**Hand-over after the customer visit: under-canopy forest survey**

The customer maps standing timber for forest owners. Crews walk the plots today. They want a battery quadcopter that flies itself between the trunks and brings back a lidar map with colour pictures. They will take 60 a year.

**What it carries**
- Their chosen spinning lidar: 87 mm across, 74 mm high, 450 g, 24 V at 18 W. It mounts by four M3 threads on a 56 mm circle and two 2 mm pins.
- Its level view over the half circle ahead must be free of any part of the aircraft.
- Colour pictures ahead and behind, from both sides.
- The survey is read out over USB-C.

**Flight**
- 15 minutes per battery.
- Take-off mass 4 kg.
- Their vehicle chargers take 21.6 V lithium-ion packs and are planned round an average draw of 530 W in flight.
- Full thrust at least 1.7 times the weight, for gusts at clearings.
- No more than 1.2 m across in any direction with the rotors turning.

**Handling**
- It travels in a case 600 mm square and 550 mm high inside, and is made ready by hand without tools.
- The battery is swapped by hand between flights and must not go in the wrong way round.
- The crew must be able to take the drive off all rotors, both at the aircraft and from the remote control.

**Surroundings**
- Damp air, drips from the canopy, twigs and leaf litter.
- It lands on a cleared spot of forest floor. Allow for 3 g at touchdown.
- It will hit a trunk sooner or later. A damaged corner must be replaceable on its own in their workshop.

## Design

**What the forest asks of the layout**

Three needs pull against each other: 1.2 m across, 530 W, and a lidar that looks ahead past its own aircraft. The load cases are full thrust at each rotor and a 3 g landing. In that landing the 1 kg sensor head presses with 30 N and the battery with 28 N.

**Rotor size against power**

I place the motors 480 mm apart in a square and give each a 400 mm propeller. Hovering at 39.5 N takes an ideal 56 W per rotor, or 224 W in all. At an estimated 52% for propeller, motor and controller that is 430 W, and the electronics add 50 W. With 300 mm propellers the ideal power grows by a third and the total reaches about 620 W. The 400 mm discs leave about 75 mm between the closest neighbours and measure 1.08 m across the diagonal.

**Where the lidar can see**

Standing on top of the body, the lidar's window would centre near 301 mm above the ground, level with the front blades. So it hangs upside down under the nose, with its window 44 to 72 mm up.

This also decides the landing gear. A leg under each motor would put two legs into the forward view. Two skids 226 mm apart, on legs that start behind the lidar, keep it clear. The price is ground clearance: the lidar's cap is only 22 mm up.

The front motors stand above their arms. Below them, the discs would pass about 20 mm over the camera pods; above, they clear them by more than 100 mm. The rear motors hang below, which leaves the tops of their pods for antennas.

**Arms that stay straight**

At 20 N of thrust and 285 mm from the clamp's edge, an arm's root sees 5.7 N m. A hollow nylon arm 27 mm deep with a 1.3 mm wall would bend about 10 mm. A 16 x 14 mm carbon tube bends about 1 mm at 100 GPa, with 34 MPa at the root (5,700 / 166 mm³). The tube is therefore the spar, and a sintered nylon fairing with the motor pod is bonded on it.

Each spar is gripped in a slit aluminium clamp between two 1.5 mm aluminium plates. A screw through the clamp's side into a hole in the spar sets its roll and length. A 12 mm carbon strut joins the front and rear pods on each side and closes a triangle with the two arms.

**Motors and folding blades**

The motor is a 4008 outrunner of 380 rpm/V, driving directly. Hover needs about 0.2 N m against 0.3 rated. Peak torque is 0.45 N m at 18 A (0.025 N m per A), for about 20 N of thrust; the controllers are 40 A types. Unloaded speed at 21.6 V is 8,200 rpm, above the 6,500 rpm limit. Two 4 x 11 x 4 ball bearings carry the shaft.

Each blade turns on a 5 mm steel shoulder screw held in both an aluminium saddle and a strap. At 6,500 rpm an 11 g blade, with its centre of mass about 92 mm out, pulls 470 N. That is 12 MPa in double shear. A wave washer gives the friction that holds a folded blade.

**A battery kept light**

Fifteen minutes at 530 W take 133 Wh. The pack is 18 cells of 2.5 Ah, six in series and three in parallel: 162 Wh. Full thrust draws about 75 A, so each cell is rated for at least 25 A (75 / 3). Cells of 20 A would give only 60 A. They would have to stand four in parallel, and the six more cells in a case 16 mm taller would add about 0.29 kg.

The pack slides in from the rear on hooked rails under the body. Two foam pads press it down and two finger latches hold it. Blocks on the runners' rear ends stop it going in backwards. The XT90 socket floats on grommets and is centred by a funnel, so the rails carry the battery and not the contacts.

**Keeping rotor shake from the sensors**

In hover the rotors turn at about 72 Hz. The sensor head hangs on four wire rope isolators. The autopilot stack, about 180 g, stands on eight gel dampers of 1.5 N/mm, which puts its vertical mode near 41 Hz. Dampers of 5 N/mm would put it at 75 Hz, almost on the rotors' own, so ordinary rubber ones must not be fitted as spares.

**Making sixty sets**

Hull, cover, arms, head, legs and battery case are sintered PA12. Their rails, bosses and curved walls come out in one piece without moulds. Moulded carbon shells would be lighter but need tooling and lay-up for every shape.

Nylon creeps under screw load, so the motor seats and the lidar plate are screwed against brass sleeves, and the other M3 threads in nylon are brass inserts. The flat plates and braces are laser-cut 6061-T6. Clamps and hub saddles are milled, and the motor seats are turned.

**Wires and stopping**

Phase and lamp leads run through the 14 mm spar bores to the controllers and a distribution board in the body. Throttle plugs have three poles and lamp plugs two, so a throttle lead cannot enter the lamp socket with battery voltage beside it. The lidar has its own 24 V converter. An arming button on the stack and a kill switch on the remote each take the throttle off all four drives.

The button sits between the rotors, out of safe reach while they turn. So the kit has a pocket stop transmitter with a guarded button, for whoever stands beside the aircraft. Its receiver is soldered on the distribution board and holds all four throttle lines low until the battery is unplugged; the speed controllers are set to stop without a signal. A lost link leaves the drives running, so the crew try the button before the first flight of the day. The receiver takes 0.4 W. With it the avionics' 5 W supply would have to give 5.1 W (2.5 + 0.7 + 1 + 0.5 + 0.4), so it runs from the battery's 21.6 V through its own fuse and converter.

**Assembly and a broken corner**

The battery socket, nose bracket and head go on the hull first. The arms are built up in side pairs with their struts, bolted between the plates and lowered into the hull. Board, legs and cover follow, then propellers and battery.

To change an arm, the cover, board and upper plate come off. The side pair lifts out and the damaged arm is drawn off its strut.

**Check against the brief**

- *60 a year:* met; no piece made to our drawings needs a mould.
- *Lidar interface:* met; its plate has the four holes and two pins.
- *Level view ahead:* met; nothing else stands at window height ahead of the lidar's axis.
- *Pictures:* one camera forward and one back on each side, toed out 20 degrees. How much of the legs shows in the rear views is to be tested.
- *USB-C:* met, by a capped socket on the head's right side.
- *Flying itself:* not shown. The computer has the lidar's data and a link to the autopilot; its software has to be proven among trunks.
- *15 minutes:* 82% of the pack by calculation (133 / 162); to be tested, with worn cells too.
- *4 kg:* missed, at about 4.03 kg. Bought units alone are 2.5 kg. The last 30 g must come out of the nylon hull and battery case. How thin their walls may become and still take a 3 g landing has to be worked out; the model doesn't have the thinner walls yet.
- *21.6 V:* met, 6 x 3.6 V.
- *530 W:* about 480 W by calculation (430 + 50); to be tested.
- *Thrust:* in level flight the rear rotors can give only 17 N to the front ones' 20 (20 x 9.1 / 10.7), so 74 / 39.5 = 1.9 times the weight; to be tested, also on a nearly empty pack.
- *1.2 m across:* met, 1.08 m.
- *Case:* met, about 530 mm square with the blades folded inward and 492 mm high; the blades open by hand.
- *Battery swap and keying:* met; fingers free both latches, and the runners' blocks strike the rails if it is turned round.
- *Stopping:* met from the remote while its radio link holds. At the aircraft it rests on the pocket stop transmitter, from outside the discs, and isn't proven yet. That one is rated for 50 m in the open and used from 2 or 3 m; its reach through the hull with the rotors turning is to be tested before release. The arming button does the same, but it is only safe to reach while the rotors stand still.
- *Wet:* the hull has drains and the speed controllers' boards are coated, but the motors are open and unsealed; to be tested. The computer, which a fan cools with outside air, the other boards in the head and the distribution board must be coated too. The satellite receiver's board lies bare on top of the stack and needs a cover, which the model doesn't have yet.
- *Twigs and leaf litter:* open. The propellers have no guards and the motors and air slots no mesh; trials must settle which of these to add.
- *3 g landing:* the front legs take about 50 N each and see about 12 MPa near the top by hand calculation, if the cross braces carry nothing; to be tested by drops. Still to be worked out are the notch of the legs' 0.4 mm seam groove and how far legs and isolators give. The gear has no springs, so a hard drop is outside its use, and the 22 mm under the lidar needs a truly cleared spot.
- *Corner replacement:* met with a spare arm supplied bonded on its spar; only screws and plugs hold it.

The centre of mass lies about 20 mm ahead of the rotors' centre, so each front rotor gives 10.7 N in hover and each rear one 9.1 N.

design.py (build123d, millimetres) builds the pieces and their assembly, and ends with product, the parts list, where each made piece names the folder of its shop programs. Its other words: bodies: what moves as one, the first standing still; joins: how the copies of a body hold; joints: a tree, each at 0 in the pose drawn; holds_by: the pair that keeps a setting, or hand, or load; flexible: thin and springy; stops: copies that meet at the end of a range; cables: drawn only; order: each copy with the way it comes from, and how far; show: about six seconds of the product at work; yearly: how many are made in a year; spec: the ratings, loads, sizes and flows of such a product; drives: what moves each axis; tools: tool points with their payload; balances: it walks, flies, swims or balances. Part 1 of 4:

FILE: design.py
"""Under-canopy lidar survey quadcopter. The nose points to -x, the left side to -y."""

import functools
import math
from bisect import bisect
from itertools import accumulate

from build123d import *


YEARLY = 60
SIDES = (1, -1)

# Fastenings
M3, M3_CLEAR, M3_SNUG, M3_HEAD_ROOM, M4 = 3, 3.4, 3.2, 6.4, 4
CLINCH_HOLE, CLINCH_NUT = 4.2, (6.3, 1.5, 0.9)  # M3 clinch nut: diameter, height, shank
CLINCH_TIGHT = 0.08  # a clinch standoff's head, sunk in the plate, is drawn as a band so much over its hole
LIMITER, LIMITER_HEAD, LIMITER_TIGHT = (4.8, 5.5), (6.2, 1), 0.05  # headed sleeve that takes a screw's preload off the nylon
LIMITER_ROOM, LIMITER_BOSS, DRAIN_D = 6.6, 9, 4
INSERT_D, INSERT_LENGTH, INSERT_HOLE, BOSS_D = 4, 5, 7, 8.4
TAPPER_PILOT, TAPPER_CLEAR, TAPPER_BOSS = 1.7, 2.5, 5.6  # 2.2 mm thread-forming screws
STACK_PITCH = 30.5  # the standard board stack, M3
LEAD_IN, CLAMP_GAP = 0.5, 0.2

# Rotor layout
MOTOR_OFFSET, DIHEDRAL = 240, 5  # each motor from the centre in x and in y; the arms' rise
HUB_Z, CLAMP_R = 226, 44  # where a spar passes its clamp
ARM_LENGTH = (MOTOR_OFFSET * math.sqrt(2) - CLAMP_R) / math.cos(math.radians(DIHEDRAL))
# name, bearing from +x, motor above (1) or below (-1), anticlockwise (1) or clockwise (-1), blade angle from the arm
ROTORS = [("front right", 135, 1, 1, 10), ("front left", 225, 1, -1, 65), ("rear left", 315, -1, 1, 5), ("rear right", 45, -1, -1, 115)]

# Arm, along its own x with the motor axis at 0. Rows: x, y0, y1, z0, z1, fullness, widest line.
ARM = [(-252, -14, 14, -13.5, 13.5, 2.6, 0), (-200, -13, 13, -12.5, 12.5, 2.6, 0), (-120, -12, 12, -11, 11, 2.6, 0),
       (-48, -10.5, 10.5, -9.6, 9.6, 2.6, 0), (-28, -12, 12, -9.7, 9.7, 2.8, 0), (-10, -17, 17, -9.9, 9.9, 3, 0)]
ARM_WALL, ARM_HOLLOW = 1.3, (-236, -90)
ARM_JOINT_R, ARM_JOINT_GAP = 92, 0.4  # where the arm meets the body's shoulder
SPAR_D, SPAR_BORE, SPAR_LENGTH, SPAR_END, GLUE_GAP = 16, 14, 287, -22, 0.3
SPAR_KEY_HOLE, SPAR_BUSH = 3.05, (12, 5, 1)  # for the screw that keys it in its clamp; the bush in its mouth: bore, length, flange
POD_D, POD_HALF, POD_WALL, POD_EDGE = 44, 12.5, 1.6, 6
POD_DRAIN_X = -13
STRUT_D, STRUT_BORE, STRUT_START, SOCKET_END, SOCKET_D = 12, 10, 23, 42, (17, 15)
STRUT_SCREW_R, STRUT_FLAT, STRUT_SLIT = 34, 7.5, (29, 1)  # the cross screw from the motor's axis, its seats; the slit's start and width
SEAT_T, SEAT_FLANGE, SEAT_SPIGOT, SEAT_SCREW_R, SEAT_SCREW_ANGLE = 4, 2, 40.4, 16.8, 70
SEAT_CENTRE_D, SEAT_WINDOW, SEAT_WINDOW_R, SEAT_WINDOW_X = 10, (6, 10), 2.5, 12.5
LAMP_X, LAMP_BOARD, LAMP_BOARD_R, LAMP_WINDOW = 13.6, (22, 16.4, 1.2), 1, (18, 7)
LAMP_LEAD_Z = -4.5
LENS_SIZE, LENS_R, LENS_TIP = (38, 13), 20, 28
STICK_D, STICK_SPAN, STICK_Z, STICK_CLIPS = 6, (-166, -64), -16, ((-152, 16), (-84, 10))  # clips: x, length
WHIP_LENGTH, WHIP_Z, STUD_D, STUD_PITCH = 88, 8, 6, 0.75

# Motor 4008, 380 rpm/V, from its mounting face
MOTOR_D, MOTOR_H, MOTOR_FOOT_D, MOTOR_FOOT_H = 46, 22, 38, 4.5
MOTOR_PCD, MOTOR_SHAFT, PROP_HOLES = 25, 4, 12  # standard base and propeller seat
STATOR_D, STATOR_BORE, STATOR_Z, TEETH, MAGNETS = 40, 14, (7.5, 15.5), 12, 14
MAGNET_R, BELL_Z = (20.3, 21.8), (5.5, 18.5)
LEAD_SLEEVE_T = 0.5
BEARING, BEARING_Z = (4, 11, 4), (1.5, 13)  # 694ZZ

# Folding propeller, 400 mm
PIVOT_R, PIVOT_LUG_R, HUB_LUG_R, HUB_BOSS = 15, 5.5, 4.2, 13
FOLD, FOLD_STOP = 90, 103  # folded for transport; where a blade meets the hub's boss
SADDLE_T, BLADE_ROOT_T, BLADE_ROOT_D, STRAP_T = 5, 4, 15, 1.5
PIVOT_D, PIVOT_PLAY, PIVOT_SHOULDER, PIVOT_THREAD, PIVOT_HEAD = 5, 0.04, 8, 4, (8, 2)  # shoulder screw 5 x 8, M4
WASHER, WASHER_T = (10, 5.3), 1  # M5 nylon washer
WAVE_T, WAVE_FREE, WAVE_GAP = 0.2, 1.2, 0.7  # 15 N on each blade's root: 28 N mm of friction against 8 of its weight
FORK_GAP = WASHER_T + BLADE_ROOT_T + WAVE_GAP
PIVOT_SEAT = PIVOT_SHOULDER - STRAP_T - FORK_GAP  # how deep the shoulder stands in the saddle
# from the pivot, chord, thickness, twist, sweep
BLADE = [(3, 12, 3.2, 0, 0), (11, 13, 3.2, 0, 0), (20, 18, 3.2, 12, 0), (34, 28, 3.2, 19, 0), (56, 34, 3, 17, 0), (90, 32, 2.6, 12.5, 0),
         (125, 27, 2.2, 9.5, 0), (155, 22, 1.8, 7.5, 0.5), (175, 17, 1.4, 6.5, 1.5), (185, 7, 0.9, 6, 5)]

# Body
NOSE_X, SEAM_Z, WALL, FRONT_WALL = -108, 231, 1.6, 3
BODY = [(NOSE_X, -38, 38, 203, 252, (3, 6), 228), (-80, -49, 49, 202, 260, (3.6, 6), 228), (-50, -54, 54, 191, 263, (4, 6), 228),
        (-24, -54, 54, 185, 263, (4, 6), 228), (64, -54, 54, 185, 263, (4, 6), 228), (112, -52, 52, 186, 257, (4, 6), 228),
        (134, -45, 45, 196, 253, (3.6, 5), 228)]
TAIL_X, TAIL_EDGE = BODY[-1][0], 8
SHOULDER = [(-292, -23, 23, -17, 17, 2.6, 0), (-270, -18, 18, -15, 15, 2.6, 0), (-244, -14, 14, -13.7, 13.7, 2.6, 0)]
COVER_SCREWS = [(-96, 215, 37.5, 45), (-20, 220, 51.5, 56), (116, 218, 45.5, 53)]  # x, z, inner and outer face of the boss
COVER_TAB = (9, 6)
PLATE_T, PLATE_POSTS = 1.5, [(76, 0), (-76, 0), (0, 41), (0, -41)]
PLATE_SLOT = 4.4  # slots toward the centre take the sintered hull's 0.3% of scatter
CLAMP, CLAMP_SLIT, CLAMP_HOLES, CLAMP_EDGE = (22, 28, 22), 1.5, (14, 22), 2
CLAMP_MOUTH = 10  # where the bore's lead-in begins
LOWER_PLATE_Z = HUB_Z - CLAMP[2] / 2 - PLATE_T
UPPER_PLATE_Z = HUB_Z + CLAMP[2] / 2
PLATE_REACH, PLATE_HALF, PLATE_SIDE = 101, 29, 50
ESC, ESC_AT, TAPE_T = (42, 22, 9), (78, 16), 0.5
BOARD, BOARD_R, STANDOFF_D, STANDOFF_H = (76, 68, 1.6), 3, 5.4, 8  # distribution board on M3 clinch standoffs
BOARD_Z = UPPER_PLATE_Z + STANDOFF_H
POWER_PLUG_Y, SIGNAL_PLUG_X, LAMP_PLUG_X = 26, 17, 9
HEAD_PLUG_Y, STACK_PLUG_Y, RECEIVER_PLUG_Y, INLET_AT = 9.5, -6.5, 11.5, (-24, -9)
INLET_PINS, POWER_PINS, POWER_PIN_X = (7.2, 2.7), (5, 1.9), 28  # pitch and hole of XT60PW and XT30PW
RECEIVER, RECEIVER_AT, SHELF_HALF = (22, 34, 7), (117, 0, 227), 15  # on a shelf in the tail, open to the hand under the cover
STOP_RECEIVER, STOP_RECEIVER_AT = (24, 18, 5), (6, 0)  # on the distribution board, between its screws
DRAINS = [(-79, 9), (12, 0), (60, 0), (86, 0)]  # at the lowest point of each bay between the ribs
VENT, VENT_PITCH = (2.4, 14), 6
LOOM_D, LOOM_Y, LOOM_Z, GROMMET_D = 4, -10, 239, 7
LOOM_NOTCH, PLUG_WAY, TIE_WIDTH = 4.4, (6, 16), 2.5  # a loom is laid in sideways, or its plug goes through
NOSE_CABLE_Z, STICK_CABLE_AT = 243, (82, 217)

# Landing gear
SKID_Y, SKID_Z, SKID_D, SKID_BORE, SKID_X = 113, 5.5, 8, 6, (-156, 240)
SKID_CAP = (10.2, 12, 3)  # diameter, length, end wall
SPLAY, TEES = 21.5, [(-59, 2), (188, -25)]  # the legs' lean; each tee's x and rake
TEE_LENGTH, TEE_NECK, FOOT_SECTION, FOOT_SCREW, FOOT_FLAT = 56, 20, (7.5, 5.8), 29, 5.5
TEE_FLARE = [(1.5, 0, (19, 4.4)), (7, 0.1, (12.5, 4.9)), (12.5, 0.5, (9, 5.4))]  # height, share of the rake, half sizes
TONGUE, TONGUE_LENGTH = (9, 6), 17
ARCH_Y, PAD_Y, PAD_X, PAD_Z, LEG_WALL = 57.5, 54.5, (-20, 70), (190, 212), 2
LEG_SECTIONS = [(60, 9, 6.2), (110, 10.8, 6.6)]  # along each leg: distance, half width, half thickness
ARCH = [(-53, 148, 12, 6.6), (-48, 172, 13, 6.4), (-34, 191, 13.5, 6), (-8, 197.5, 13.5, 6), (25, 198, 13, 6),
        (58, 197.5, 13.5, 6), (86, 191, 16, 6), (104, 171, 14.5, 6.4), (117, 147, 12.5, 6.6)]  # x, z, half width, half thickness
ARCH_SCREWS, ARCH_SEAT_Y = [(-6, 203), (38, 203)], 61.5
LEG_SEAM_Z, LEG_SEAM = 160, (0.8, 0.4)  # the seam between each leg and its shoulder is a groove, so wide and deep
LEG_BORE = 5  # the powder's way out
BRACE_Z, BRACE, BRACE_HOLE_Y, BRACE_LUG_T = 77, (152, 12, 2), 70, 7

# Battery, sliding in from the rear
CASE_X, CASE_HALF, CASE_Z, CASE_CAP = (-30, 111), 38, (116, 176), 3
CASE_NOSE = (8, 3)  # the slope that leads its top under the rails
CELL_D, CELL_PITCH, CELL_LENGTH, CELL_ROWS, CELL_COLUMNS = 18.2, 18.4, 65, 3, 6  # 6S3P of 18650 cells
PACK_FRONT, PACK_END, PACK_PLAY, PACK_RIBS, CAP_LAP = -8, 1.2, 0.25, (122, 138), 12
RAIL_Y, RAIL_Z, RAIL_X, RAIL_PLAY = (28, 30.4, 34, 38.4), (179.6, 182.4), (-22, 98), 0.4
RAIL_MOUTH, RUNNER_NOSE = (12, 3, 2.4), (8, 1.2, 1.5)  # flare and taper: length, sideways, in height
RUNNER_KEY = (1.5, 3)  # the blocks that shut the runners' rear ends: gap to the rails, length
BATTERY_PAD, BATTERY_PADS = (24, 12, 6), [(52, 19), (52, -19)]  # over the centre of mass
PAD_SQUEEZE, PAD_RAMP = 2, 14  # about 15 N from each pad holds the runners down on the rails
LATCH_X, LATCH_WIDTH, LATCH_Z, LATCH_SLOT = 42, 12, (143, 172), 1.2
LATCH_T, BARB, BARB_RAMP, BARB_SIZE = 2, 1.5, 4, (8, 4)
LATCH_PLAY, OVERTRAVEL, RAIL_STOP = 0.3, 0.4, 3  # behind the barb; ahead of the runners; the stop's length
KEEPER = [(-12, 0), (11, 0), (14, 1.4), (14, 2.4), (-12, 2.4)]  # in plan, with its lead-in
GRIP_RIBS, GRIP_RIB, GRIP_Z = (10, 15), (2, 1.2), (146, 163)  # behind each latch
PULL_LIP, PULL_LIP_Z = (44, 14, 2), (142, 152)  # on the cap: width, reach, wall

# Battery connector, XT90. The socket floats on two grommets, and a funnel in the case centres it before the contacts meet
XT90, PLUG, PLUG_Z, PLUG_ENGAGED, PLUG_BODY = (21, 10.4), (19, 8), 162, 10, 7.6  # housing and nose
SOCKET_X, SOCKET_LENGTH, CUP, CUP_PITCH = -17, 20, (6, 8), 10.9  # its mouth; the sleeved solder cups
SOCKET_EAR, SOCKET_SCREW_Y, FLOAT_GROMMET = (13, 2), 17.5, (4.5, 8, 11, 1.5)  # ear: width, thickness; grommet: bore, groove, rim, rim's thickness
FUNNEL, GUIDE_PLAY, GUIDE_WALL, EYELET_FLANGE = (3, 1.5), 0.2, 2.4, (10, 0.5)
HANGER_X, HANGER_T = SOCKET_X - SOCKET_LENGTH - FLOAT_GROMMET[3], 3
HANGER_HALF, HANGER_RIB_Z, HANGER_FRONT, HANGER_WINDOW = 13, 203, -59, (19, 9.5)  # the window passes the leads' XT60 plug

# Nose bracket and the head's suspension
WEDGE = [(NOSE_X, 33, 251), (-209, 9, 209)]  # x, half width, top
NOSE_SCREWS = [(y, z) for y in (-20, 20) for z in (210, 223)]
ISOLATORS, ISOLATOR_Z, ISOLATOR_BLOCK, ROPE_D, PAD_T = [(-197, 0), (-152, 46), (-152, -46), (-92, 0)], (176, 202), (12, 5), 2.2, 4
OUTRIGGER_WIDTH, STAY_D = 14, 5

# Sensor head
LIDAR_X, LIDAR_TOP, LIDAR_D, WINDOW_D = -155, 96, 87, 78
LIDAR_BASE_H, WINDOW_H, LIDAR_CAP_H, LIDAR_FINS, LIDAR_RIBS = 24, 28, 22, 24, 36
LIDAR_PCD, LIDAR_PIN_AT, LIDAR_PIN_D = 56, (12, 26), 2
LIDAR_PLUG_Z, LIDAR_PLUG_END, LIDAR_CABLE_X = 85, -76, -82
LIDAR_PLATE_D, LIDAR_PLATE_T, LIDAR_PLATE_SCREWS, LUG_T = 80, 4, 48, 2.5
HEAD_TOP, HEAD_PLATE_T = 174, 2
CONE = [(LIDAR_TOP, LIDAR_X, 45, 45), (135, -158, 43, 40), (HEAD_TOP - 1, -163, 41, 32)]  # z, centre x, half length, half width
WING = [(-94, -188, -140, 127, 172, 3.2, 150), (0, -192, -136, 126, 172, 3.2, 150), (94, -188, -140, 127, 172, 3.2, 150)]
CAMERA_X, CAMERA_Y, CAMERA_Z, CAMERA_TOE = (-205, -123), 104, 146, 20
FRONT_LOBE = [(-48, -15, 15, -16, 22, (3, 3), 2), (-36, -22, 22, -23, 30, (3, 2.8), 2), (-22, -24, 24, -34, 32, (3.2, 2.6), 2),
              (-10, -23, 23, -34, 31, (3.2, 2.6), 2), (0, -19, 19, -26, 26, (3.4, 3.2), 2)]
REAR_LOBE = [(-44, -15, 15, -15, 21, (3, 3), 1), (-32, -21, 21, -20, 28, (3, 3), 1), (-14, -22, 22, -25, 30, (3.2, 3.2), 1),
             (0, -19, 19, -24, 25, (3.4, 3.4), 1)]
LOBE_FACE = 8
BEZEL, BEZEL_R, BEZEL_SCREW, COLLAR = (28, 40, 2), 9, 16, (18, 5)
CAMERA_BOARD, CAMERA_HOLES, CAMERA_DEPTH, LENS_D, LENS_OUT = 22, 17, 9, 14, 12
BAY_X, BAY_HALF, BAY_R, BAY_COVER_T = (-143, -66), 39, 7, 1.5
BAY_SCREWS = [(y, z) for y in (-34, 34) for z in (102, 169)]
PLINTH, PLINTH_X, HATCH, HATCH_X = (82, 78), -150, (62, 56), -153
HEAD_SCREWS = [(-176, 33.5), (-176, -33.5), (-114, 28), (-114, -28)]
HEAD_CABLE_AT = (-130, -22)
COMPUTER, COMPUTER_Z, COMPUTER_DEPTH, COMPUTER_HOLES, FAN_D = (62, 46), 142, 20, (56, 40), 30
INTERFACE, INTERFACE_H = 36, 6.5
DATA_AT, DATA_D, DATA_DEPTH, DATA_FLANGE, USB_C = (-112, 118), 12, 16, (16, 2), (8.4, 2.6, 6.2)  # the survey's way out, on the bay's right side

# Avionics stack
DAMPERS = [(-15 + 29 * k, 27 * s) for k in range(4) for s in SIDES]
DAMPER_D, DAMPER_Z = 10, (264, 276)
STACK, STACK_X, STACK_R, STACK_FLOOR, LID_Z = (100, 70), 28, 5, 2, (298, 306)
LID_SCREWS = [(-17.5, -18), (28.5, 30.5), (73.5, 19), (73.5, -19)]
AUTOPILOT, AUTOPILOT_X, MODEM, MODEM_X = (44, 39, 14), 27, (16, 30, 6), -5
LID_T, LID_WAY, STACK_DRAINS = 2, 12, (88, 40)  # each way through the lid passes a coaxial or signal plug, and takes a split grommet
BUTTON_Y, BUTTON_Z, BUTTON_DEPTH = 7, 288, 15
HELIX_AT, HELIX_D, HELIX_H = (-3, 14), 32, 42
TIER_AT, TIER, TIER_HOLES, TIER_Z = (36, 6), 38, 30, (315, 323)
MAST_AT, MAST_D, MAST_BORE, MAST_Z, TOWER, TOWER_TOP, MAST_SCREW_Z = (30, -42), 6, 4, (298, 455), (14, 18), 330, 322
CAPSULE_D, CAPSULE_Z = 16, (445, 492)

ADD, CUT, KEEP = Mode.ADD, Mode.SUBTRACT, Mode.INTERSECT
ON_AXIS = ((0, 0),)


# ---------------------------------------------------------------- features

def rounds(d, start, end, spots=ON_AXIS, plane=Plane.XY, mode=ADD):
    """Bosses or holes of diameter d from start to end along the plane's normal."""
    with Locations(*[plane.location * Pos(x, y, (start + end) / 2) for x, y in spots]):
        Cylinder(d / 2, abs(end - start), mode=mode)


def slab(size, start, end, spots=ON_AXIS, radius=0, plane=Plane.XY, mode=ADD):
    """Pads or pockets with a rectangular outline, from start to end along the plane's normal."""
    with BuildSketch(plane.offset(min(start, end))) as outline:
        with Locations(*spots):
            RectangleRounded(*size[:2], radius) if radius else Rectangle(*size[:2])
    extrude(outline.sketch, amount=abs(end - start), dir=plane.z_dir, mode=mode)


def bar(x, y, z, mode=ADD):
    """A block between two limits on each axis."""
    slab((abs(x[1] - x[0]), abs(y[1] - y[0])), *z, [(sum(x) / 2, sum(y) / 2)], mode=mode)


def turned(profile, mode=ADD):
    """A profile of (radius, z) revolved about z."""
    with BuildSketch(Plane.XZ) as half:
        Polygon(*profile, align=None)
    revolve(half.sketch, Axis.Z, mode=mode)


def lead_in(d, at, inward, spots=ON_AXIS, plane=Plane.XY, mode=CUT):
    """Chamfers the mouths of bores that start at the given level and run inward (1 or -1) along the normal."""
    with Locations(*[plane.location * Pos(x, y, at + inward * LEAD_IN / 2) * Rot(90 - 90 * inward, 0, 0) for x, y in spots]):
        Cone(d / 2 + LEAD_IN, d / 2, LEAD_IN, mode=mode)


def prism(outline, start, end, plane=Plane.XY, mode=ADD):
    """A polygon drawn out from start to end along the plane's normal."""
    with BuildSketch(plane.offset(min(start, end))) as section:
        Polygon(*outline, align=None)
    extrude(section.sketch, amount=abs(end - start), dir=plane.z_dir, mode=mode)


def tapered(*stations):
    """A ruled solid along x through outlines of (y, z); each station is x and its outline."""
    return Solid.make_loft([Wire.make_polygon([(x, y, z) for y, z in outline]) for x, outline in stations], ruled=True)


def rod(a, b, d, d_end=None):
    a, b = Vector(a), Vector(b)
    plane, length = Plane(a, z_dir=b - a), (b - a).length
    return Solid.make_cone(d / 2, d_end / 2, length, plane) if d_end else Solid.make_cylinder(d / 2, length, plane)


def corners(x, y=None, about=(0, 0)):
    """Four places, x by y apart."""
    return [(about[0] + a * x / 2, about[1] + b * (y or x) / 2) for a in SIDES for b in SIDES]


def circle_of(d, count, start=0):
    return [(d / 2 * math.cos(a), d / 2 * math.sin(a)) for a in (math.radians(start + 360 * k / count) for k in range(count))]


def both(*limits):
    """A pair of limits on the one side and on the other."""
    return [tuple(s * v for v in limits) for s in SIDES]


def pointing(origin, way):
    return Plane(origin, z_dir=way).location


# ---------------------------------------------------------------- sculpted bodies

def section(x, y0, y1, z0, z1, above, below, mid):
    """A superelliptic outline across x."""
    y, half, edges = (y0 + y1) / 2, (y1 - y0) / 2, []
    turns = [k * math.pi / 400 for k in range(401)]
    for high, power in ((z1 - mid, above), (z0 - mid, below)):
        rise = [abs(math.sin(t)) ** (2 / power) if 0 < k < 400 else 0 for k, t in enumerate(turns)]
        fine = [Vector(x, y + half * math.copysign(abs(math.cos(t)) ** (2 / power), math.cos(t)), mid + high * r) for t, r in zip(turns, rise)]
        run = [0, *accumulate((b - a).length for a, b in zip(fine, fine[1:]))]
        spots = [(bisect(run, s := run[-1] * k / 12) - 1, s) for k in range(1, 12)]
        points = [fine[0], *(fine[i] + (fine[i + 1] - fine[i]) * ((s - run[i]) / (run[i + 1] - run[i])) for i, s in spots), fine[-1]]
        ways = [Vector(0, 0, way * high).normalized() * (run[-1] / 12) for way in SIDES]
        edges.append(Edge.make_spline(points, ways, parameters=list(range(13)), scale=False))
    return Wire(edges)


def even(rows, steps, count):
    """Rows at even steps, on curves that pass through the given ones without overshoot."""
    rates = [[(v - u) / h for u, v in zip(a, b)] for a, b, h in zip(rows, rows[1:], steps)]
    slopes = [rates[0], *([2 * p * q / (p + q) if p * q > 0 else 0 for p, q in zip(a, b)] for a, b in zip(rates, rates[1:])), rates[-1]]
    out = []
    for i in range(count):
        s, k = i * sum(steps) / (count - 1), 0
        while k < len(steps) - 1 and s > steps[k]:
            s, k = s - steps[k], k + 1
        t, h = s / steps[k], steps[k]
        out.append([(1 + 2 * t) * (1 - t) ** 2 * a + t * (1 - t) ** 2 * h * p + t * t * (3 - 2 * t) * b + t * t * (t - 1) * h * q
                    for a, b, p, q in zip(rows[k], rows[k + 1], slopes[k], slopes[k + 1])])
    return out


def body(rows, wall=0, edge=0, inset=(0, 0), count=12):
    """A smooth solid along x. With wall: the room inside it, its ends inset; edge: the radius round its far end."""
    rows = [(*r[:5], *(r[5] if isinstance(r[5], tuple) else (r[5], r[5])), r[6]) for r in rows]
    near = [(rows[max(k - 1, 0)], rows[min(k + 1, len(rows) - 1)]) for k in range(len(rows))]
    rows = [[r[0], *(r[i] + wall * math.hypot(1, (b[i] - a[i]) / (b[0] - a[0])) * (1 if i % 2 else -1) for i in range(1, 5)), *r[5:]]
            for r, (a, b) in zip(rows, near)]
    rows[0][0] += inset[0]
    rows[-1][0] -= inset[1]
    if edge:
        x, y0, y1, z0, z1, *rest = rows.pop()
        for angle in map(math.radians, (0, 20, 40, 60, 75)):
            e = edge * (1 - math.cos(angle))
            rows.append([x - edge * (1 - math.sin(angle) / math.sin(math.radians(75))), y0 + e, y1 - e, z0 + e, z1 - e, *rest])
    steps = [math.hypot(b[0] - a[0], max(abs(v - u) for u, v in zip(a[1:5], b[1:5]))) for a, b in zip(rows, rows[1:])]
    return Solid.make_loft([section(*r) for r in even(rows, steps, count)])


# ---------------------------------------------------------------- frames

def clamp_frame(bearing):
    return Rot(0, 0, bearing) * Pos(CLAMP_R, 0, HUB_Z)


def arm_frame(bearing):
    return clamp_frame(bearing) * Rot(0, -DIHEDRAL, 0) * Pos(ARM_LENGTH, 0, 0)


def upright(up):
    """Turns a pod's fittings over for a motor that hangs below."""
    return Rot(90 - 90 * up, 0, 0)


def tee_frame(x, side):
    return Pos(x, side * SKID_Y, SKID_Z) * Rot(side * SPLAY, 0, 0)


def leg_frame(x, rake, side=-1):
    return tee_frame(x, side) * Rot(0, rake, 0)


def brace_x(x, rake):
    return x + (BRACE_Z - SKID_Z) / math.cos(math.radians(SPLAY)) * math.tan(math.radians(rake))


def lobe_frame(rear, side):
    """On a camera's face, with x along its line of sight."""
    return Pos(CAMERA_X[rear], side * CAMERA_Y, CAMERA_Z) * Rot(0, 0, side * (CAMERA_TOE if rear else 180 - CAMERA_TOE))


LOBES = [(rear, side) for rear in (0, 1) for side in SIDES]
ARM_JOINT = Plane(arm_frame(0).inverse() * Plane.YZ.offset(ARM_JOINT_R).location)
POD_BORE, SEAT_Z = POD_D - 2 * POD_WALL, POD_HALF - SEAT_T
SEAT_SCREWS = corners(*(2 * SEAT_SCREW_R * f(math.radians(SEAT_SCREW_ANGLE)) for f in (math.cos, math.sin)))
SEAT_WINDOWS, SEAT_BOSS_Z = [(s * SEAT_WINDOW_X, 0) for s in SIDES], SEAT_Z - LIMITER[1]
MOTOR_HOLES = circle_of(MOTOR_PCD, 4, 45)
HUB_HOLES, PIVOTS = [(0, s * PROP_HOLES / 2) for s in SIDES], [(s * PIVOT_R, 0) for s in SIDES]
CLAMP_BOLTS = [tuple((clamp_frame(r[1]) * Pos(*at)).position)[:2] for r in ROTORS for at in corners(*CLAMP_HOLES)]
LIDAR_HOLES, LIDAR_PINS = circle_of(LIDAR_PCD, 4), [(s * LIDAR_PIN_AT[0], s * LIDAR_PIN_AT[1]) for s in SIDES]
BEZEL_SCREWS, CAMERA_SCREWS = [(0, s * BEZEL_SCREW) for s in SIDES], [(s * CAMERA_HOLES / 2, s * CAMERA_HOLES / 2) for s in SIDES]
SOCKET_SCREWS, CUPS = [(s * SOCKET_SCREW_Y, PLUG_Z) for s in SIDES], [(s * CUP_PITCH / 2, PLUG_Z) for s in SIDES]
TIER_SCREWS = corners(TIER_HOLES, about=TIER_AT)
LOOM_HOLE_AT, COAX_HOLE_AT = (STACK_X + 38, LOOM_Y), (HELIX_AT[0] + 6, -14)


# ---------------------------------------------------------------- body

@functools.cache
def fuselage():
    """The closed shell with its four shoulders, from which hull and cover are cut."""
    with BuildPart() as shoulder:
        add(body(SHOULDER, count=6))
        split(bisect_by=ARM_JOINT.offset(-ARM_JOINT_GAP), keep=Keep.BOTTOM)
    with BuildPart() as room:
        add(body(SHOULDER, WALL, inset=(2, 8), count=6))
        rounds(SPAR_D + 1, SHOULDER[1][0], SHOULDER[2][0], plane=Plane.YZ)
    with BuildPart() as shell:
        add(body(BODY, edge=TAIL_EDGE, count=40))
        add([arm_frame(r[1]) * shoulder.part for r in ROTORS])
        add(body(BODY, WALL, TAIL_EDGE - WALL, (FRONT_WALL, WALL), 40), mode=CUT)
        add([arm_frame(r[1]) * room.part for r in ROTORS], mode=CUT)
    return shell.part


@functools.cache
def mid_wall():
    """What bosses and ribs are trimmed to, so that they end within the wall."""
    return body(BODY, WALL / 2, TAIL_EDGE - WALL / 2, (FRONT_WALL / 2, WALL / 2), 40)


def rail_channel(wider=0, lower=0):
    """The section of the room that both runners need."""
    stem, hook, lip = RAIL_Y[1] + RAIL_PLAY + wider, RAIL_Y[2] + RAIL_PLAY + wider, RAIL_Z[0] - lower
    side = [(stem, CASE_Z[1]), (stem, lip), (hook, lip), (hook, SEAM_Z)]
    return side + [(-y, z) for y, z in side[::-1]]


def make_hull():
    floor, stop, low = BODY[3][3], RAIL_X[0] - OVERTRAVEL, PLUG_Z - SOCKET_EAR[0] / 2
    shelf_x, shelf_z = RECEIVER_AT[0] - RECEIVER[0] / 2, RECEIVER_AT[2] - WALL
    with BuildPart() as inside:  # posts, ribs, bosses and the receiver's shelf
        rounds(BOSS_D, floor - 1, LOWER_PLATE_Z, PLATE_POSTS)
        slab((WALL, 2 * PAD_Y), floor - 1, LOWER_PLATE_Z - 4, PLATE_POSTS[:2])
        for y in both(HANGER_HALF - WALL, HANGER_HALF):  # they take the battery plug's push
            bar((PLATE_POSTS[1][0], 0), y, (floor - 1, HANGER_RIB_Z))
        bar((shelf_x, TAIL_X), (-SHELF_HALF, SHELF_HALF), (shelf_z, RECEIVER_AT[2]))
        for y in both(1.5 * VENT_PITCH - WALL / 2, 1.5 * VENT_PITCH + WALL / 2):
            prism([(shelf_x, shelf_z), (TAIL_X, shelf_z - VENT[1]), (TAIL_X, shelf_z)], *y, Plane.XZ)
        add(mid_wall(), mode=KEEP)
    with BuildPart() as rails:  # for the battery, each with a flared mouth and an end stop
        for y in both(RAIL_Y[0], RAIL_Y[3]):
            bar((stop - RAIL_STOP, RAIL_X[1]), y, (CASE_Z[1] + RAIL_PLAY, floor + 4))
        add(mid_wall(), mode=CUT)
        add(tapered((stop, rail_channel()), (RAIL_X[1] - RAIL_MOUTH[0], rail_channel()), (RAIL_X[1], rail_channel(*RAIL_MOUTH[1:]))), mode=CUT)
    with BuildPart() as fittings:
        # Lands for the leg arches, and bosses for the cover's screws
        for s in SIDES:
            slab((PAD_X[1] - PAD_X[0], PAD_Z[1] - PAD_Z[0]), s * (PAD_Y - 2.5), s * PAD_Y, [(sum(PAD_X) / 2, sum(PAD_Z) / 2)], 3, Plane.XZ)
            bar((PAD_X[0] + 3, PAD_X[1] - 3), (s * (PAD_Y - 9), s * PAD_Y), (PAD_Z[0], PAD_Z[0] + 2.5))
            rounds(BOSS_D, s * (PAD_Y - INSERT_HOLE - 1), s * PAD_Y, ARCH_SCREWS, Plane.XZ)
            for x, z, inner, outer in COVER_SCREWS:
                rounds(BOSS_D, s * inner, s * outer, [(x, z)], Plane.XZ)
        # The rails, and a keeper for each latch
        add(rails.part)
        for s in SIDES:
            prism([(LATCH_X + x, s * (RAIL_Y[3] + y)) for x, y in KEEPER], LATCH_Z[1] - 6, floor + 2.4)
        # Hanger for the battery socket, with two cheeks beside its leads, and the seat of the rear isolator
        bar((HANGER_X - HANGER_T, HANGER_X), (-HANGER_HALF, HANGER_HALF), (low, floor + 6))
        slab((2 * SOCKET_SCREW_Y + SOCKET_EAR[0], SOCKET_EAR[0]), HANGER_X - HANGER_T, HANGER_X, [(0, PLUG_Z)], 6, Plane.YZ)
        rounds(BOSS_D, HANGER_X - INSERT_HOLE - 1, HANGER_X, SOCKET_SCREWS, Plane.YZ)
        for y in both(HANGER_HALF - WALL, HANGER_HALF):
            prism([(HANGER_X, low), (HANGER_X, HANGER_RIB_Z), (HANGER_FRONT, HANGER_RIB_Z), (HANGER_FRONT, HEAD_TOP), (HANGER_X - CUP[1], low)], *y, Plane.XZ)
        rounds(OUTRIGGER_WIDTH, ISOLATOR_Z[1], ISOLATOR_Z[1] + PAD_T, ISOLATORS[3:])
    with BuildPart() as holes:
        for x, z, inner, outer in COVER_SCREWS:
            rounds(M3_CLEAR, -outer, outer, [(x, z)], Plane.XZ)
        for s in SIDES:
            rounds(INSERT_D, s * (PAD_Y - INSERT_HOLE), s * PAD_Y, ARCH_SCREWS, Plane.XZ)
            slab((LATCH_WIDTH + 2 * LATCH_PLAY, BARB_SIZE[1] + 1), s * CASE_HALF, s * (RAIL_Y[3] + 3), [(LATCH_X, LATCH_Z[1] - BARB_SIZE[1] / 2)], plane=Plane.XZ)
        rounds(INSERT_D, LOWER_PLATE_Z - INSERT_HOLE, LOWER_PLATE_Z, PLATE_POSTS)
        rounds(M3_CLEAR, ISOLATOR_Z[1], ISOLATOR_Z[1] + PAD_T, ISOLATORS[3:])
        rounds(M3_CLEAR, NOSE_X, NOSE_X + FRONT_WALL, NOSE_SCREWS, Plane.YZ)
        # A straight driver reaches the nose screws through the tail and both ribs
        rounds(M3_HEAD_ROOM, NOSE_X + FRONT_WALL + 1, TAIL_X + 1, NOSE_SCREWS, Plane.YZ)
        # The ways of the battery's leads and of the stick antenna's, the drains, and the controllers' air inlets and outlets
        slab(HANGER_WINDOW, HANGER_X - HANGER_T, HANGER_X, [(0, PLUG_Z)], 1, Plane.YZ)
        slab((HANGER_X - HANGER_T - HANGER_FRONT - 1, HANGER_WINDOW[0]), floor, HANGER_RIB_Z, [((HANGER_X - HANGER_T + HANGER_FRONT) / 2, 0)], 3)
        rounds(INSERT_D, HANGER_X - INSERT_HOLE, HANGER_X, SOCKET_SCREWS, Plane.YZ)
        rounds(4, PAD_Y - 8, PAD_Y + 1, [STICK_CABLE_AT], Plane.XZ)
        rounds(DRAIN_D, floor - 1, LOWER_PLATE_Z, DRAINS)
        slab(VENT, floor + 10, LOWER_PLATE_Z - 4, [(NOSE_X + 8 + VENT_PITCH * k, 20 * s) for k in range(4) for s in SIDES], 1)
        slab(VENT, TAIL_X - 5, TAIL_X + 1, [(VENT_PITCH * k, 218) for k in range(-2, 3)], 1, Plane.YZ)
    with BuildPart() as hull:
        add(fuselage())
        split(bisect_by=Plane.XY.offset(SEAM_Z), keep=Keep.BOTTOM)
        add([inside.part, fittings.part])
        add(holes.part, mode=CUT)
    return hull.part


def make_cover():
    top = BODY[3][4]
    with BuildPart() as tabs:
        for x, z, inner, outer in COVER_SCREWS:
            for y in both(inner - COVER_TAB[1], inner):
                slab((COVER_TAB[0], SEAM_Z + 9 - z), *y, [(x, (SEAM_Z + z) / 2)], 3, Plane.XZ)
        chamfer([edge for face in tabs.faces().filter_by(Axis.Y) for edge in face.edges()], LEAD_IN)
    with BuildPart() as fittings:
        # Tabs that reach down into the hull and locate the cover
        for x, z, inner, outer in COVER_SCREWS:
            for s in SIDES:
                slab((COVER_TAB[0], 7), s * (inner - COVER_TAB[1]), s * outer, [(x, SEAM_Z + 4)], plane=Plane.XZ)
        add(mid_wall(), mode=KEEP)
        add(tabs.part)
        rounds(DAMPER_D, top - 5.5, DAMPER_Z[0], DAMPERS)
    with BuildPart() as holes:
        for x, z, inner, outer in COVER_SCREWS:
            rounds(INSERT_D, -inner, inner, [(x, z)], Plane.XZ)
        rounds(INSERT_D, top - 6, DAMPER_Z[0], DAMPERS)
        # The looms' ways are open to the seam, so that the cover lifts off them
        rounds(GROMMET_D, TAIL_X - 4, TAIL_X + 1, [(LOOM_Y, LOOM_Z)], Plane.YZ)
        slab((5, LOOM_NOTCH), SEAM_Z, LOOM_Z, [(TAIL_X - 1.5, LOOM_Y)])
        rounds(PLUG_WAY[0], NOSE_X, NOSE_X + 6, [(0, NOSE_CABLE_Z)], Plane.YZ)
        slab((6, PLUG_WAY[0]), SEAM_Z, NOSE_CABLE_Z, [(NOSE_X + 3, 0)])
    with BuildPart() as cover:
        add(fuselage())
        split(bisect_by=Plane.XY.offset(SEAM_Z), keep=Keep.TOP)
        add(fittings.part)
        add(holes.part, mode=CUT)
    return cover.part


def make_lower_plate():
    quarter = [(PLATE_REACH, PLATE_HALF), (PLATE_SIDE, PLATE_HALF), (PLATE_HALF, PLATE_SIDE)]
    half = quarter + [(-x, y) for x, y in quarter[::-1]]
    with BuildPart() as plate:
        with BuildSketch() as outline:
            Polygon(*half, *[(-x, -y) for x, y in half], align=None)
            fillet(outline.vertices(), 3)
        extrude(amount=PLATE_T)
        rounds(36, 0, PLATE_T, mode=CUT)
        slab((18, 18), 0, PLATE_T, [(s * 38, 0) for s in SIDES], 4, mode=CUT)
        slab((20, 10), 0, PLATE_T, [(0, s * 28) for s in SIDES], 4, mode=CUT)
        rounds(8, 0, PLATE_T, ISOLATORS[3:], mode=CUT)
        rounds(CLINCH_HOLE, 0, PLATE_T, CLAMP_BOLTS, mode=CUT)
        with BuildSketch():
            for x, y in PLATE_POSTS:
                with Locations((x, y)):
                    SlotOverall(PLATE_SLOT, M3_CLEAR, rotation=90 * (x == 0))
        extrude(amount=PLATE_T, mode=CUT)
    return plate.part


def make_upper_plate():
    waist = 2 * PLATE_HALF - PLATE_SIDE
    lobe = [(PLATE_HALF, waist), (PLATE_SIDE, PLATE_HALF), (PLATE_HALF, PLATE_SIDE), (waist, PLATE_HALF)]
    with BuildPart() as plate:
        with BuildSketch() as outline:
            Polygon(*[Vector(p).rotate(Axis.Z, 90 * k) for k in range(4) for p in lobe], align=None)
            fillet(outline.vertices(), 3)
        extrude(amount=PLATE_T)
        rounds(24, 0, PLATE_T, mode=CUT)
        rounds(M3_SNUG, 0, PLATE_T, CLAMP_BOLTS, mode=CUT)
        rounds(STANDOFF_D, 0, PLATE_T, corners(STACK_PITCH), mode=CUT)
    return plate.part


def make_arm_clamp():
    """A slit block between the centre plates; the two bolts across the slit squeeze the spar, and a screw in the other side keys its roll and length."""
    bore = Plane(Rot(0, 90 - DIHEDRAL, 0))
    with BuildPart() as clamp:
        slab(CLAMP, -CLAMP[2] / 2, CLAMP[2] / 2, radius=CLAMP_EDGE)
        rounds(SPAR_D, -CLAMP[0], CLAMP[0], plane=bore, mode=CUT)
        with Locations(bore.offset(CLAMP_MOUTH)):
            Cone(SPAR_D / 2, SPAR_D / 2 + 1.5, 1.5 / math.tan(math.radians(30)), align=(Align.CENTER, Align.CENTER, Align.MIN), mode=CUT)
        rounds(M3_SNUG, -CLAMP[2], CLAMP[2], corners(*CLAMP_HOLES), mode=CUT)
        rounds(M3, 0, CLAMP[1], plane=Plane.XZ, mode=CUT)
        bar((-CLAMP[0], CLAMP[0]), (0, CLAMP[1]), (-CLAMP_SLIT / 2, CLAMP_SLIT / 2), CUT)
    return clamp.part


def make_distribution_board():
    with BuildPart() as board:
        slab(BOARD, 0, BOARD[2], radius=BOARD_R)
        rounds(M3_SNUG, 0, BOARD[2], corners(STACK_PITCH), mode=CUT)
        rounds(INLET_PINS[1], 0, BOARD[2], [(INLET_AT[0], INLET_AT[1] + s * INLET_PINS[0] / 2) for s in SIDES], mode=CUT)
        for side in SIDES:
            rounds(POWER_PINS[1], 0, BOARD[2], corners(2 * POWER_PIN_X, 2 * POWER_PLUG_Y + side * POWER_PINS[0]), mode=CUT)
    return board.part


# ---------------------------------------------------------------- arms

@functools.cache
def left_arm(up):
    """Fairing, motor pod and strut socket of a left arm: the front one (up = 1) or the rear one."""
    pod_plane = Plane(upright(up))
    level = Plane(arm_frame(270 - 45 * up).inverse() * Pos(arm_frame(270 - 45 * up).position))  # the product's axes, on the motor's
    strut, strut_screw = level.x_dir * up, [(up * STRUT_SCREW_R, 0)]
    with BuildPart() as pod:
        rounds(POD_D, -POD_HALF, POD_HALF - SEAT_FLANGE)
        fillet(pod.edges().sort_by(Axis.Z)[0], POD_EDGE)
    with BuildPart() as room:
        rounds(POD_BORE, POD_WALL - POD_HALF, POD_HALF)
        fillet(room.edges().sort_by(Axis.Z)[0], POD_EDGE - POD_WALL)
        rounds(LIMITER_BOSS, -POD_HALF, SEAT_Z, SEAT_SCREWS, mode=CUT)
        for y in both(LAMP_BOARD[0] / 2 - 1.2, POD_D / 2):
            bar((LAMP_X - 1.6, POD_D / 2), y, (-POD_HALF, SEAT_Z - 2), CUT)
        slab((LAMP_BOARD[2] + 0.4, LAMP_BOARD[0] + 0.4), -LAMP_BOARD[1] / 2, POD_HALF, [(LAMP_X + LAMP_BOARD[2] / 2, 0)])
        rounds(LIMITER[0] - LIMITER_TIGHT, 0, POD_HALF, SEAT_SCREWS)
        rounds(LIMITER_ROOM, -POD_HALF - 1, SEAT_BOSS_Z, SEAT_SCREWS)
    with BuildPart() as hollow:
        add(body(ARM[:4], ARM_WALL, count=8))
        bar(ARM_HOLLOW, (-POD_D, POD_D), (-POD_D, POD_D), KEEP)
    with BuildPart() as arm:
        add(body(ARM, count=24))
        split(bisect_by=ARM_JOINT, keep=Keep.TOP)
        add(upright(up) * pod.part)
        add(rod(strut * (POD_D / 2 - 5), strut * SOCKET_END, *SOCKET_D))
        rounds(7, -STRUT_FLAT, STRUT_FLAT, strut_screw, level)
        add([upright(up) * room.part, hollow.part], mode=CUT)
        lead_in(POD_BORE, POD_HALF - SEAT_FLANGE, -1, plane=pod_plane)
        rounds(SPAR_D + GLUE_GAP, ARM[0][0], SPAR_END, plane=Plane.YZ, mode=CUT)
        rounds(SPAR_BORE, SPAR_END, -POD_D / 4, plane=Plane.YZ, mode=CUT)
        add(rod(strut * STRUT_START, strut * (SOCKET_END + 1), STRUT_D + CLAMP_GAP), mode=CUT)
        lead_in(STRUT_D + CLAMP_GAP, SOCKET_END, -1, plane=Plane((0, 0, 0), z_dir=strut))
        # The strut is bolted through, so that one arm can be changed alone; the slit lets the bolt take up the play
        rounds(M3_SNUG, -SOCKET_D[0], SOCKET_D[0], strut_screw, level, CUT)
        for flat in both(STRUT_FLAT, SOCKET_D[0] / 2 + 1):
            rounds(7.4, *flat, strut_screw, level, CUT)
        slab((SOCKET_END + 1 - STRUT_SLIT[0], SOCKET_D[0]), -STRUT_SLIT[1] / 2, STRUT_SLIT[1] / 2,
             [(up * (SOCKET_END + 1 + STRUT_SLIT[0]) / 2, 0)], plane=level, mode=CUT)
        slab(LAMP_WINDOW, LAMP_X + 3, POD_D, radius=3, plane=Plane.YZ, mode=CUT)
        if up < 0:
            rounds(STUD_D + 0.4, POD_HALF - 3, POD_HALF + 1, mode=CUT)
        else:  # rain that falls through the motor leaves here
            rounds(DRAIN_D, -POD_HALF - 1, 0, [(POD_DRAIN_X, 0)], mode=CUT)
    return arm.part


def make_front_left_arm():
    return left_arm(1)


def make_front_right_arm():
    return mirror(left_arm(1), Plane.XZ)


def make_rear_left_arm():
    """It alone has the two bands that hold the stick antenna."""
    with BuildPart() as bands:
        for x, length in STICK_CLIPS:
            with BuildSketch(Plane.YZ.offset(x - length / 2)):
                half = 12.2 - (x + 120) * 0.019
                RectangleRounded(2 * half + 2.4, 2 * half + 0.4, half - 1.2)
                with Locations((0, STICK_Z + 2)):
                    SlotOverall(STICK_D + 7.4, STICK_D + 3.4, rotation=90)
                Ellipse(half - 0.9, half - 1.9, mode=CUT)
                with Locations((0, STICK_Z)):
                    Circle((STICK_D + GLUE_GAP) / 2, mode=CUT)
            extrude(amount=length)
    with BuildPart() as arm:
        add([left_arm(-1), bands.part])
    return arm.part


def make_rear_right_arm():
    return mirror(left_arm(-1), Plane.XZ)


def make_motor_seat():
    """The origin is on the motor's face. A spigot centres the seat in the pod."""
    with BuildPart() as seat:
        rounds(POD_D, -SEAT_FLANGE, 0)
        rounds(SEAT_SPIGOT, -SEAT_T, 0)
        chamfer(seat.edges().sort_by(Axis.Z)[0], LEAD_IN)
        rounds(SEAT_CENTRE_D, -SEAT_T, 0, mode=CUT)
        slab(SEAT_WINDOW, -SEAT_T, 0, SEAT_WINDOWS, SEAT_WINDOW_R, mode=CUT)
        rounds(M3_CLEAR, -SEAT_T, 0, MOTOR_HOLES, mode=CUT)
        rounds(M3, -SEAT_T, 0, SEAT_SCREWS, mode=CUT)
    return seat.part


def make_lamp_board():
    with BuildPart() as board:
        slab(LAMP_BOARD, 0, LAMP_BOARD[2], radius=LAMP_BOARD_R)
    return board.part


def make_lamp_lens():
    with BuildPart() as lens:
        rounds(2 * LENS_R, -LENS_SIZE[1] / 2, LENS_SIZE[1] / 2, [(LENS_TIP - LENS_R, 0)])
        fillet(lens.edges().filter_by(GeomType.CIRCLE), 2.5)
        slab((LENS_SIZE[0] - 2, LENS_SIZE[1] + 1), 0, LENS_TIP + 1, radius=5, plane=Plane.YZ, mode=KEEP)
        rounds(POD_D + 0.1, -POD_HALF, POD_HALF, mode=CUT)
        slab([v - GLUE_GAP for v in LAMP_WINDOW], POD_D / 2 - 3, POD_D / 2 + 2, radius=2.9, plane=Plane.YZ)
    return lens.part


def hub_outline():
    """A diamond with round corners about the two pivots and the two hub screws."""
    reach = math.hypot(PIVOT_R, PROP_HOLES / 2)
    normal = math.atan2(PIVOT_R, PROP_HOLES / 2) - math.asin((PIVOT_LUG_R - HUB_LUG_R) / reach)
    nx, ny = math.cos(normal), math.sin(normal)
    quarter = [(PIVOT_R + PIVOT_LUG_R * nx, PIVOT_LUG_R * ny), (HUB_LUG_R * nx, PROP_HOLES / 2 + HUB_LUG_R * ny)]
    half = quarter + [(-x, y) for x, y in quarter[::-1]]
    with BuildSketch() as outline:
        Polygon(*half, *[(-x, -y) for x, y in half], align=None)
        with Locations(*PIVOTS):
            Circle(PIVOT_LUG_R)
        with Locations(*HUB_HOLES):
            Circle(HUB_LUG_R)
    return outline.sketch


def make_hub_saddle():
    """Standard propeller seat: 4 mm pilot, two M3 holes 12 mm apart. Each blade turns on a steel shoulder screw that stands in both strap and saddle."""
    top = SADDLE_T + FORK_GAP
    with BuildPart() as saddle:
        extrude(hub_outline(), amount=top)
        for x in both(HUB_BOSS / 2, 2 * PIVOT_R):
            bar(x, (-PIVOT_R, PIVOT_R), (SADDLE_T, top), CUT)
        rounds(PIVOT_D, SADDLE_T - PIVOT_SEAT, SADDLE_T, PIVOTS, mode=CUT)
        rounds(MOTOR_SHAFT, 0, top, mode=CUT)
        rounds(M3_SNUG, 0, top, HUB_HOLES, mode=CUT)
        rounds(M4, 0, SADDLE_T, PIVOTS, mode=CUT)
    return saddle.part


def make_hub_strap():
    with BuildPart() as strap:
        extrude(hub_outline(), amount=STRAP_T)
        rounds(M3_SNUG, 0, STRAP_T, HUB_HOLES, mode=CUT)
        rounds(PIVOT_D, 0, STRAP_T, PIVOTS, mode=CUT)
    return strap.part


# ---------------------------------------------------------------- landing gear

def arch_sections(count, wall=0):
    """Plane and half sizes along one sweep from the front foot over the hull's side to the rear foot, on the left.
    With wall: the room inside, which leaves the front leg solid past its brace, as that leg takes four fifths of a landing."""
    legs = [[(*(leg_frame(*tee) * Pos(0, 0, s)).position, a, b, SPLAY) for s, a, b in [(TEE_NECK, *FOOT_SECTION), (TEE_NECK + 12, 8, 5.9), *LEG_SECTIONS]]
            for tee in TEES]
    bridge = [(x, -ARCH_Y - 1.5 * (z < 160), z, a, b, SPLAY / 2 * (z < 160)) for x, z, a, b in ARCH]
    rows = legs[0] + bridge + legs[1][::-1]
    if wall:
        rows = rows[3:-2]
    rows = even(rows, [math.dist(a[:3], b[:3]) for a, b in zip(rows, rows[1:])], count)
    sections = []
    for k, (x, y, z, a, b, lean) in enumerate(rows):
        way = Vector(rows[min(k + 1, len(rows) - 1)][:3]) - Vector(rows[max(k - 1, 0)][:3])
        if k in (0, len(rows) - 1):
            way = Plane(leg_frame(*TEES[k > 0])).z_dir * (-1 if k else 1)
        across = Vector(0, 1, 0).rotate(Axis.X, -lean).cross(way)
        sections.append((Plane((x, y, z), across, way), a - wall, b - wall))
    return sections

def arch_body(wall=0):
    return Solid.make_loft([Wire.make_ellipse(a, b, plane) for plane, a, b in arch_sections(36, wall)])


@functools.cache
def make_left_leg_arch():
    with BuildPart() as lugs:
        for x, rake in TEES:
            slab((19, BRACE[1]), *[brace_x(x, rake) + s * BRACE_LUG_T / 2 for s in SIDES], [(-BRACE_HOLE_Y - 4.5, BRACE_Z)], 4, Plane.YZ)
    with BuildPart() as holes:
        # The flat that lies on the hull; the ledge under it shares the landing load with the screws
        bar((NOSE_X, TAIL_X), (-PAD_Y, 0), (PAD_Z[0], SEAM_Z))
        rounds(M3_CLEAR, PAD_Y - 1, ARCH_SEAT_Y, ARCH_SCREWS, Plane.XZ)
        rounds(M3_HEAD_ROOM, ARCH_SEAT_Y, ARCH_SEAT_Y + 5, ARCH_SCREWS, Plane.XZ)
        for (x, rake), (solid, *_) in zip(TEES, LEG_SECTIONS[::-1]):
            leg, across = Plane(leg_frame(x, rake)), Plane(leg_frame(x, rake) * Plane.XZ.location)
            slab([v + 0.3 for v in TONGUE], TEE_NECK - 1, TEE_NECK + TONGUE_LENGTH + 0.5, radius=2.5, plane=leg)
            rounds(LEG_BORE, TEE_NECK, solid + 3, plane=leg)
            rounds(M3_SNUG, -10, 10, [(0, FOOT_SCREW)], across)
            for flat in both(FOOT_FLAT, 10):
                rounds(7, *flat, [(0, FOOT_SCREW)], across)
            rounds(INSERT_D, *[brace_x(x, rake) + s * BRACE_LUG_T for s in SIDES], [(-BRACE_HOLE_Y, BRACE_Z)], Plane.YZ)
        stations = arch_sections(400)
        for half in (stations[:200], stations[200:]):
            plane, a, b = min(half, key=lambda station: abs(station[0].origin.Z - LEG_SEAM_Z))
            with BuildSketch(plane):
                Ellipse(a + 1, b + 1)
                Ellipse(a - LEG_SEAM[1], b - LEG_SEAM[1], mode=CUT)
            extrude(amount=LEG_SEAM[0])
    with BuildPart() as hollow:
        add(arch_body(LEG_WALL))
        bar((NOSE_X, TAIL_X), (-PAD_Y - LEG_WALL, 0), (PAD_Z[0] - LEG_WALL, SEAM_Z), CUT)
    with BuildPart() as arch:
        add([arch_body(), lugs.part])
        add(hollow.part, mode=CUT)
        rounds(BOSS_D + 1, PAD_Y - 1, ARCH_SEAT_Y + 0.6, ARCH_SCREWS, Plane.XZ)
        add(holes.part, mode=CUT)
    return arch.part


def make_right_leg_arch():
    return mirror(make_left_leg_arch(), Plane.XZ)


def skid_tee(rake):
    neck, end = Plane(Rot(0, rake, 0)), TEE_LENGTH / 2
    with BuildPart() as tongue:
        slab(TONGUE, TEE_NECK - 1, TEE_NECK + TONGUE_LENGTH, radius=2.5)
        chamfer(tongue.faces().sort_by(Axis.Z)[-1].edges(), LEAD_IN)
    with BuildPart() as tee:
        with BuildSketch():
            Polygon((-end, 0), (end, 0), (end, SKID_Z - 0.5), (end / 2, SKID_Z), (-end / 2, SKID_Z), (-end, SKID_Z - 0.5), align=None)
        revolve(axis=Axis.X)
        flare = [(Plane(Pos(z * math.tan(math.radians(rake)), 0, z) * Rot(0, rake * turn, 0)), size) for z, turn, size in TEE_FLARE]
        add(Solid.make_loft([Wire.make_ellipse(*size, plane) for plane, size in flare + [(neck.offset(TEE_NECK), FOOT_SECTION)]]))
        add(neck.location * tongue.part)
        rounds(SKID_D + GLUE_GAP, -end, end, plane=Plane.YZ, mode=CUT)
        rounds(M3_SNUG, -10, 10, [(0, FOOT_SCREW)], Plane(neck.location * Plane.XZ.location), CUT)
    return tee.part


def make_front_tee():
    return skid_tee(TEES[0][1])


def make_rear_tee():
    return skid_tee(TEES[1][1])


def make_skid_cap():
    """The origin is on the tube's end."""
    d, length, end = SKID_CAP
    with BuildPart() as cap:
        rounds(d, end - length, end)
        fillet(cap.edges().sort_by(Axis.Z)[-1], end)
        rounds(SKID_D + GLUE_GAP, end - length, 0, mode=CUT)
    return cap.part


def make_cross_brace():
    with BuildPart() as brace:
        with BuildSketch():
            SlotOverall(*BRACE[:2])
        extrude(amount=BRACE[2])
        rounds(M3_CLEAR, 0, BRACE[2], [(s * BRACE_HOLE_Y, 0) for s in SIDES], mode=CUT)
    return brace.part


# ---------------------------------------------------------------- battery

CASE_SECTION, CASE_MIDDLE = (2 * CASE_HALF, CASE_Z[1] - CASE_Z[0]), [(0, sum(CASE_Z) / 2)]
CASE_ROOM, PACK_HALF = [v - 2 * WALL for v in CASE_SECTION], CELL_LENGTH / 2 + PACK_END


def funnel(size, radius, mouth, depth, flare):
    """Flares a way on the connector's axis, from its mouth at this x to its size at that depth."""
    with BuildSketch(Plane.YZ.offset(mouth)) as wide, Locations((0, PLUG_Z)):
        RectangleRounded(size[0] + 2 * flare, size[1] + 2 * flare, radius + flare)
    with BuildSketch(Plane.YZ.offset(mouth + depth)) as narrow, Locations((0, PLUG_Z)):
        RectangleRounded(*size, radius)
    loft([wide.sketch, narrow.sketch], ruled=True, mode=CUT)


def runner_section(side, narrower=0, thinner=0):
    stem, hook, under = RAIL_Y[1] - narrower, RAIL_Y[2] - narrower, RAIL_Z[0] + thinner
    outline = [(RAIL_Y[0], CASE_Z[1] - 1), (stem, CASE_Z[1] - 1), (stem, under), (hook, under), (hook, RAIL_Z[1]), (RAIL_Y[0], RAIL_Z[1])]
    return [(side * y, z) for y, z in outline]


def make_battery_case():
    front, top, key = CASE_X[0], CASE_Z[1], RAIL_X[1] + RUNNER_KEY[0]
    guide, ramp_top = [v + 2 * GUIDE_PLAY for v in XT90], BODY[3][3] - BATTERY_PAD[2] + PAD_SQUEEZE
    slope = lambda z: [(front, z - CASE_NOSE[1]), (front + CASE_NOSE[0], z), (front, z)]
    with BuildPart() as room:
        slab(CASE_ROOM, front + WALL, CASE_X[1], CASE_MIDDLE, 1.4, Plane.YZ)
        prism(slope(top - WALL), -CASE_HALF, CASE_HALF, Plane.XZ, CUT)
    with BuildPart() as case:
        slab(CASE_SECTION, *CASE_X, CASE_MIDDLE, 3, Plane.YZ)
        fillet(case.faces().sort_by(Axis.X)[0].edges(), 2)
        prism(slope(top), -CASE_HALF, CASE_HALF, Plane.XZ, CUT)
        # Hooked runners with tapered noses; their rear ends are shut, so that the battery can't go in cap first
        for s in SIDES:
            add(tapered((RAIL_X[0], runner_section(s, *RUNNER_NOSE[1:])), (RAIL_X[0] + RUNNER_NOSE[0], runner_section(s)), (key, runner_section(s))))
            bar((key, key + RUNNER_KEY[1]), (s * RAIL_Y[0], s * CASE_HALF), (top - 4, RAIL_Z[1]))
        # Ramps that run under the foam pads at the end of the travel
        for x, y in BATTERY_PADS:
            start, end = x - BATTERY_PAD[0] / 2, x + BATTERY_PAD[0] / 2
            prism([(start - PAD_RAMP, top), (end, top), (end, ramp_top), (start, ramp_top)], y - BATTERY_PAD[1] / 2, y + BATTERY_PAD[1] / 2, Plane.XZ)
        add(room.part, mode=CUT)
        # The guide in which the pack's plug is bonded, with its funnel; its end is the pack's stop
        slab([v + 2 * GUIDE_WALL for v in guide], front + WALL, PACK_FRONT - PACK_PLAY, [(0, PLUG_Z)], 3, Plane.YZ)
        slab(guide, front, PACK_FRONT, [(0, PLUG_Z)], 2, Plane.YZ, CUT)
        funnel(guide, 2, front, *FUNNEL)
        for s in SIDES:
            # Ribs that centre the pack and keep the latch's way free
            for z in PACK_RIBS:
                bar((front + WALL, CASE_X[1] - CAP_LAP - 1), (s * (PACK_HALF + PACK_PLAY), s * (CASE_HALF - WALL)), (z - 1, z + 1))
            # Latch: a tongue in the side wall, pressed in by a finger, with a ramped barb; behind it, ribs to pull by
            half, out = LATCH_WIDTH / 2, RAIL_Y[3] + BARB
            bar((LATCH_X - half, LATCH_X + half), (s * (CASE_HALF - LATCH_T), s * CASE_HALF), (PACK_RIBS[1], LATCH_Z[1]))
            with BuildSketch(Plane.XZ.offset(-s * CASE_HALF)):
                with Locations((LATCH_X, (sum(LATCH_Z) + LATCH_SLOT) / 2)):
                    Rectangle(LATCH_WIDTH + 2 * LATCH_SLOT, LATCH_Z[1] - LATCH_Z[0] + LATCH_SLOT)
                with Locations((LATCH_X, sum(LATCH_Z) / 2)):
                    Rectangle(LATCH_WIDTH, LATCH_Z[1] - LATCH_Z[0], mode=CUT)
            extrude(amount=LATCH_T, both=True, mode=CUT)
            barb = [(half - BARB_SIZE[0], CASE_HALF), (half, CASE_HALF), (half, out), (half - BARB_SIZE[0] + BARB_RAMP, out)]
            prism([(LATCH_X + x, s * y) for x, y in barb], LATCH_Z[1] - BARB_SIZE[1], LATCH_Z[1])
            slab((GRIP_RIB[0], GRIP_Z[1] - GRIP_Z[0]), s * CASE_HALF, s * (CASE_HALF + GRIP_RIB[1]), [(LATCH_X + x, sum(GRIP_Z) / 2) for x in GRIP_RIBS], 0.9, Plane.XZ)
    return case.part
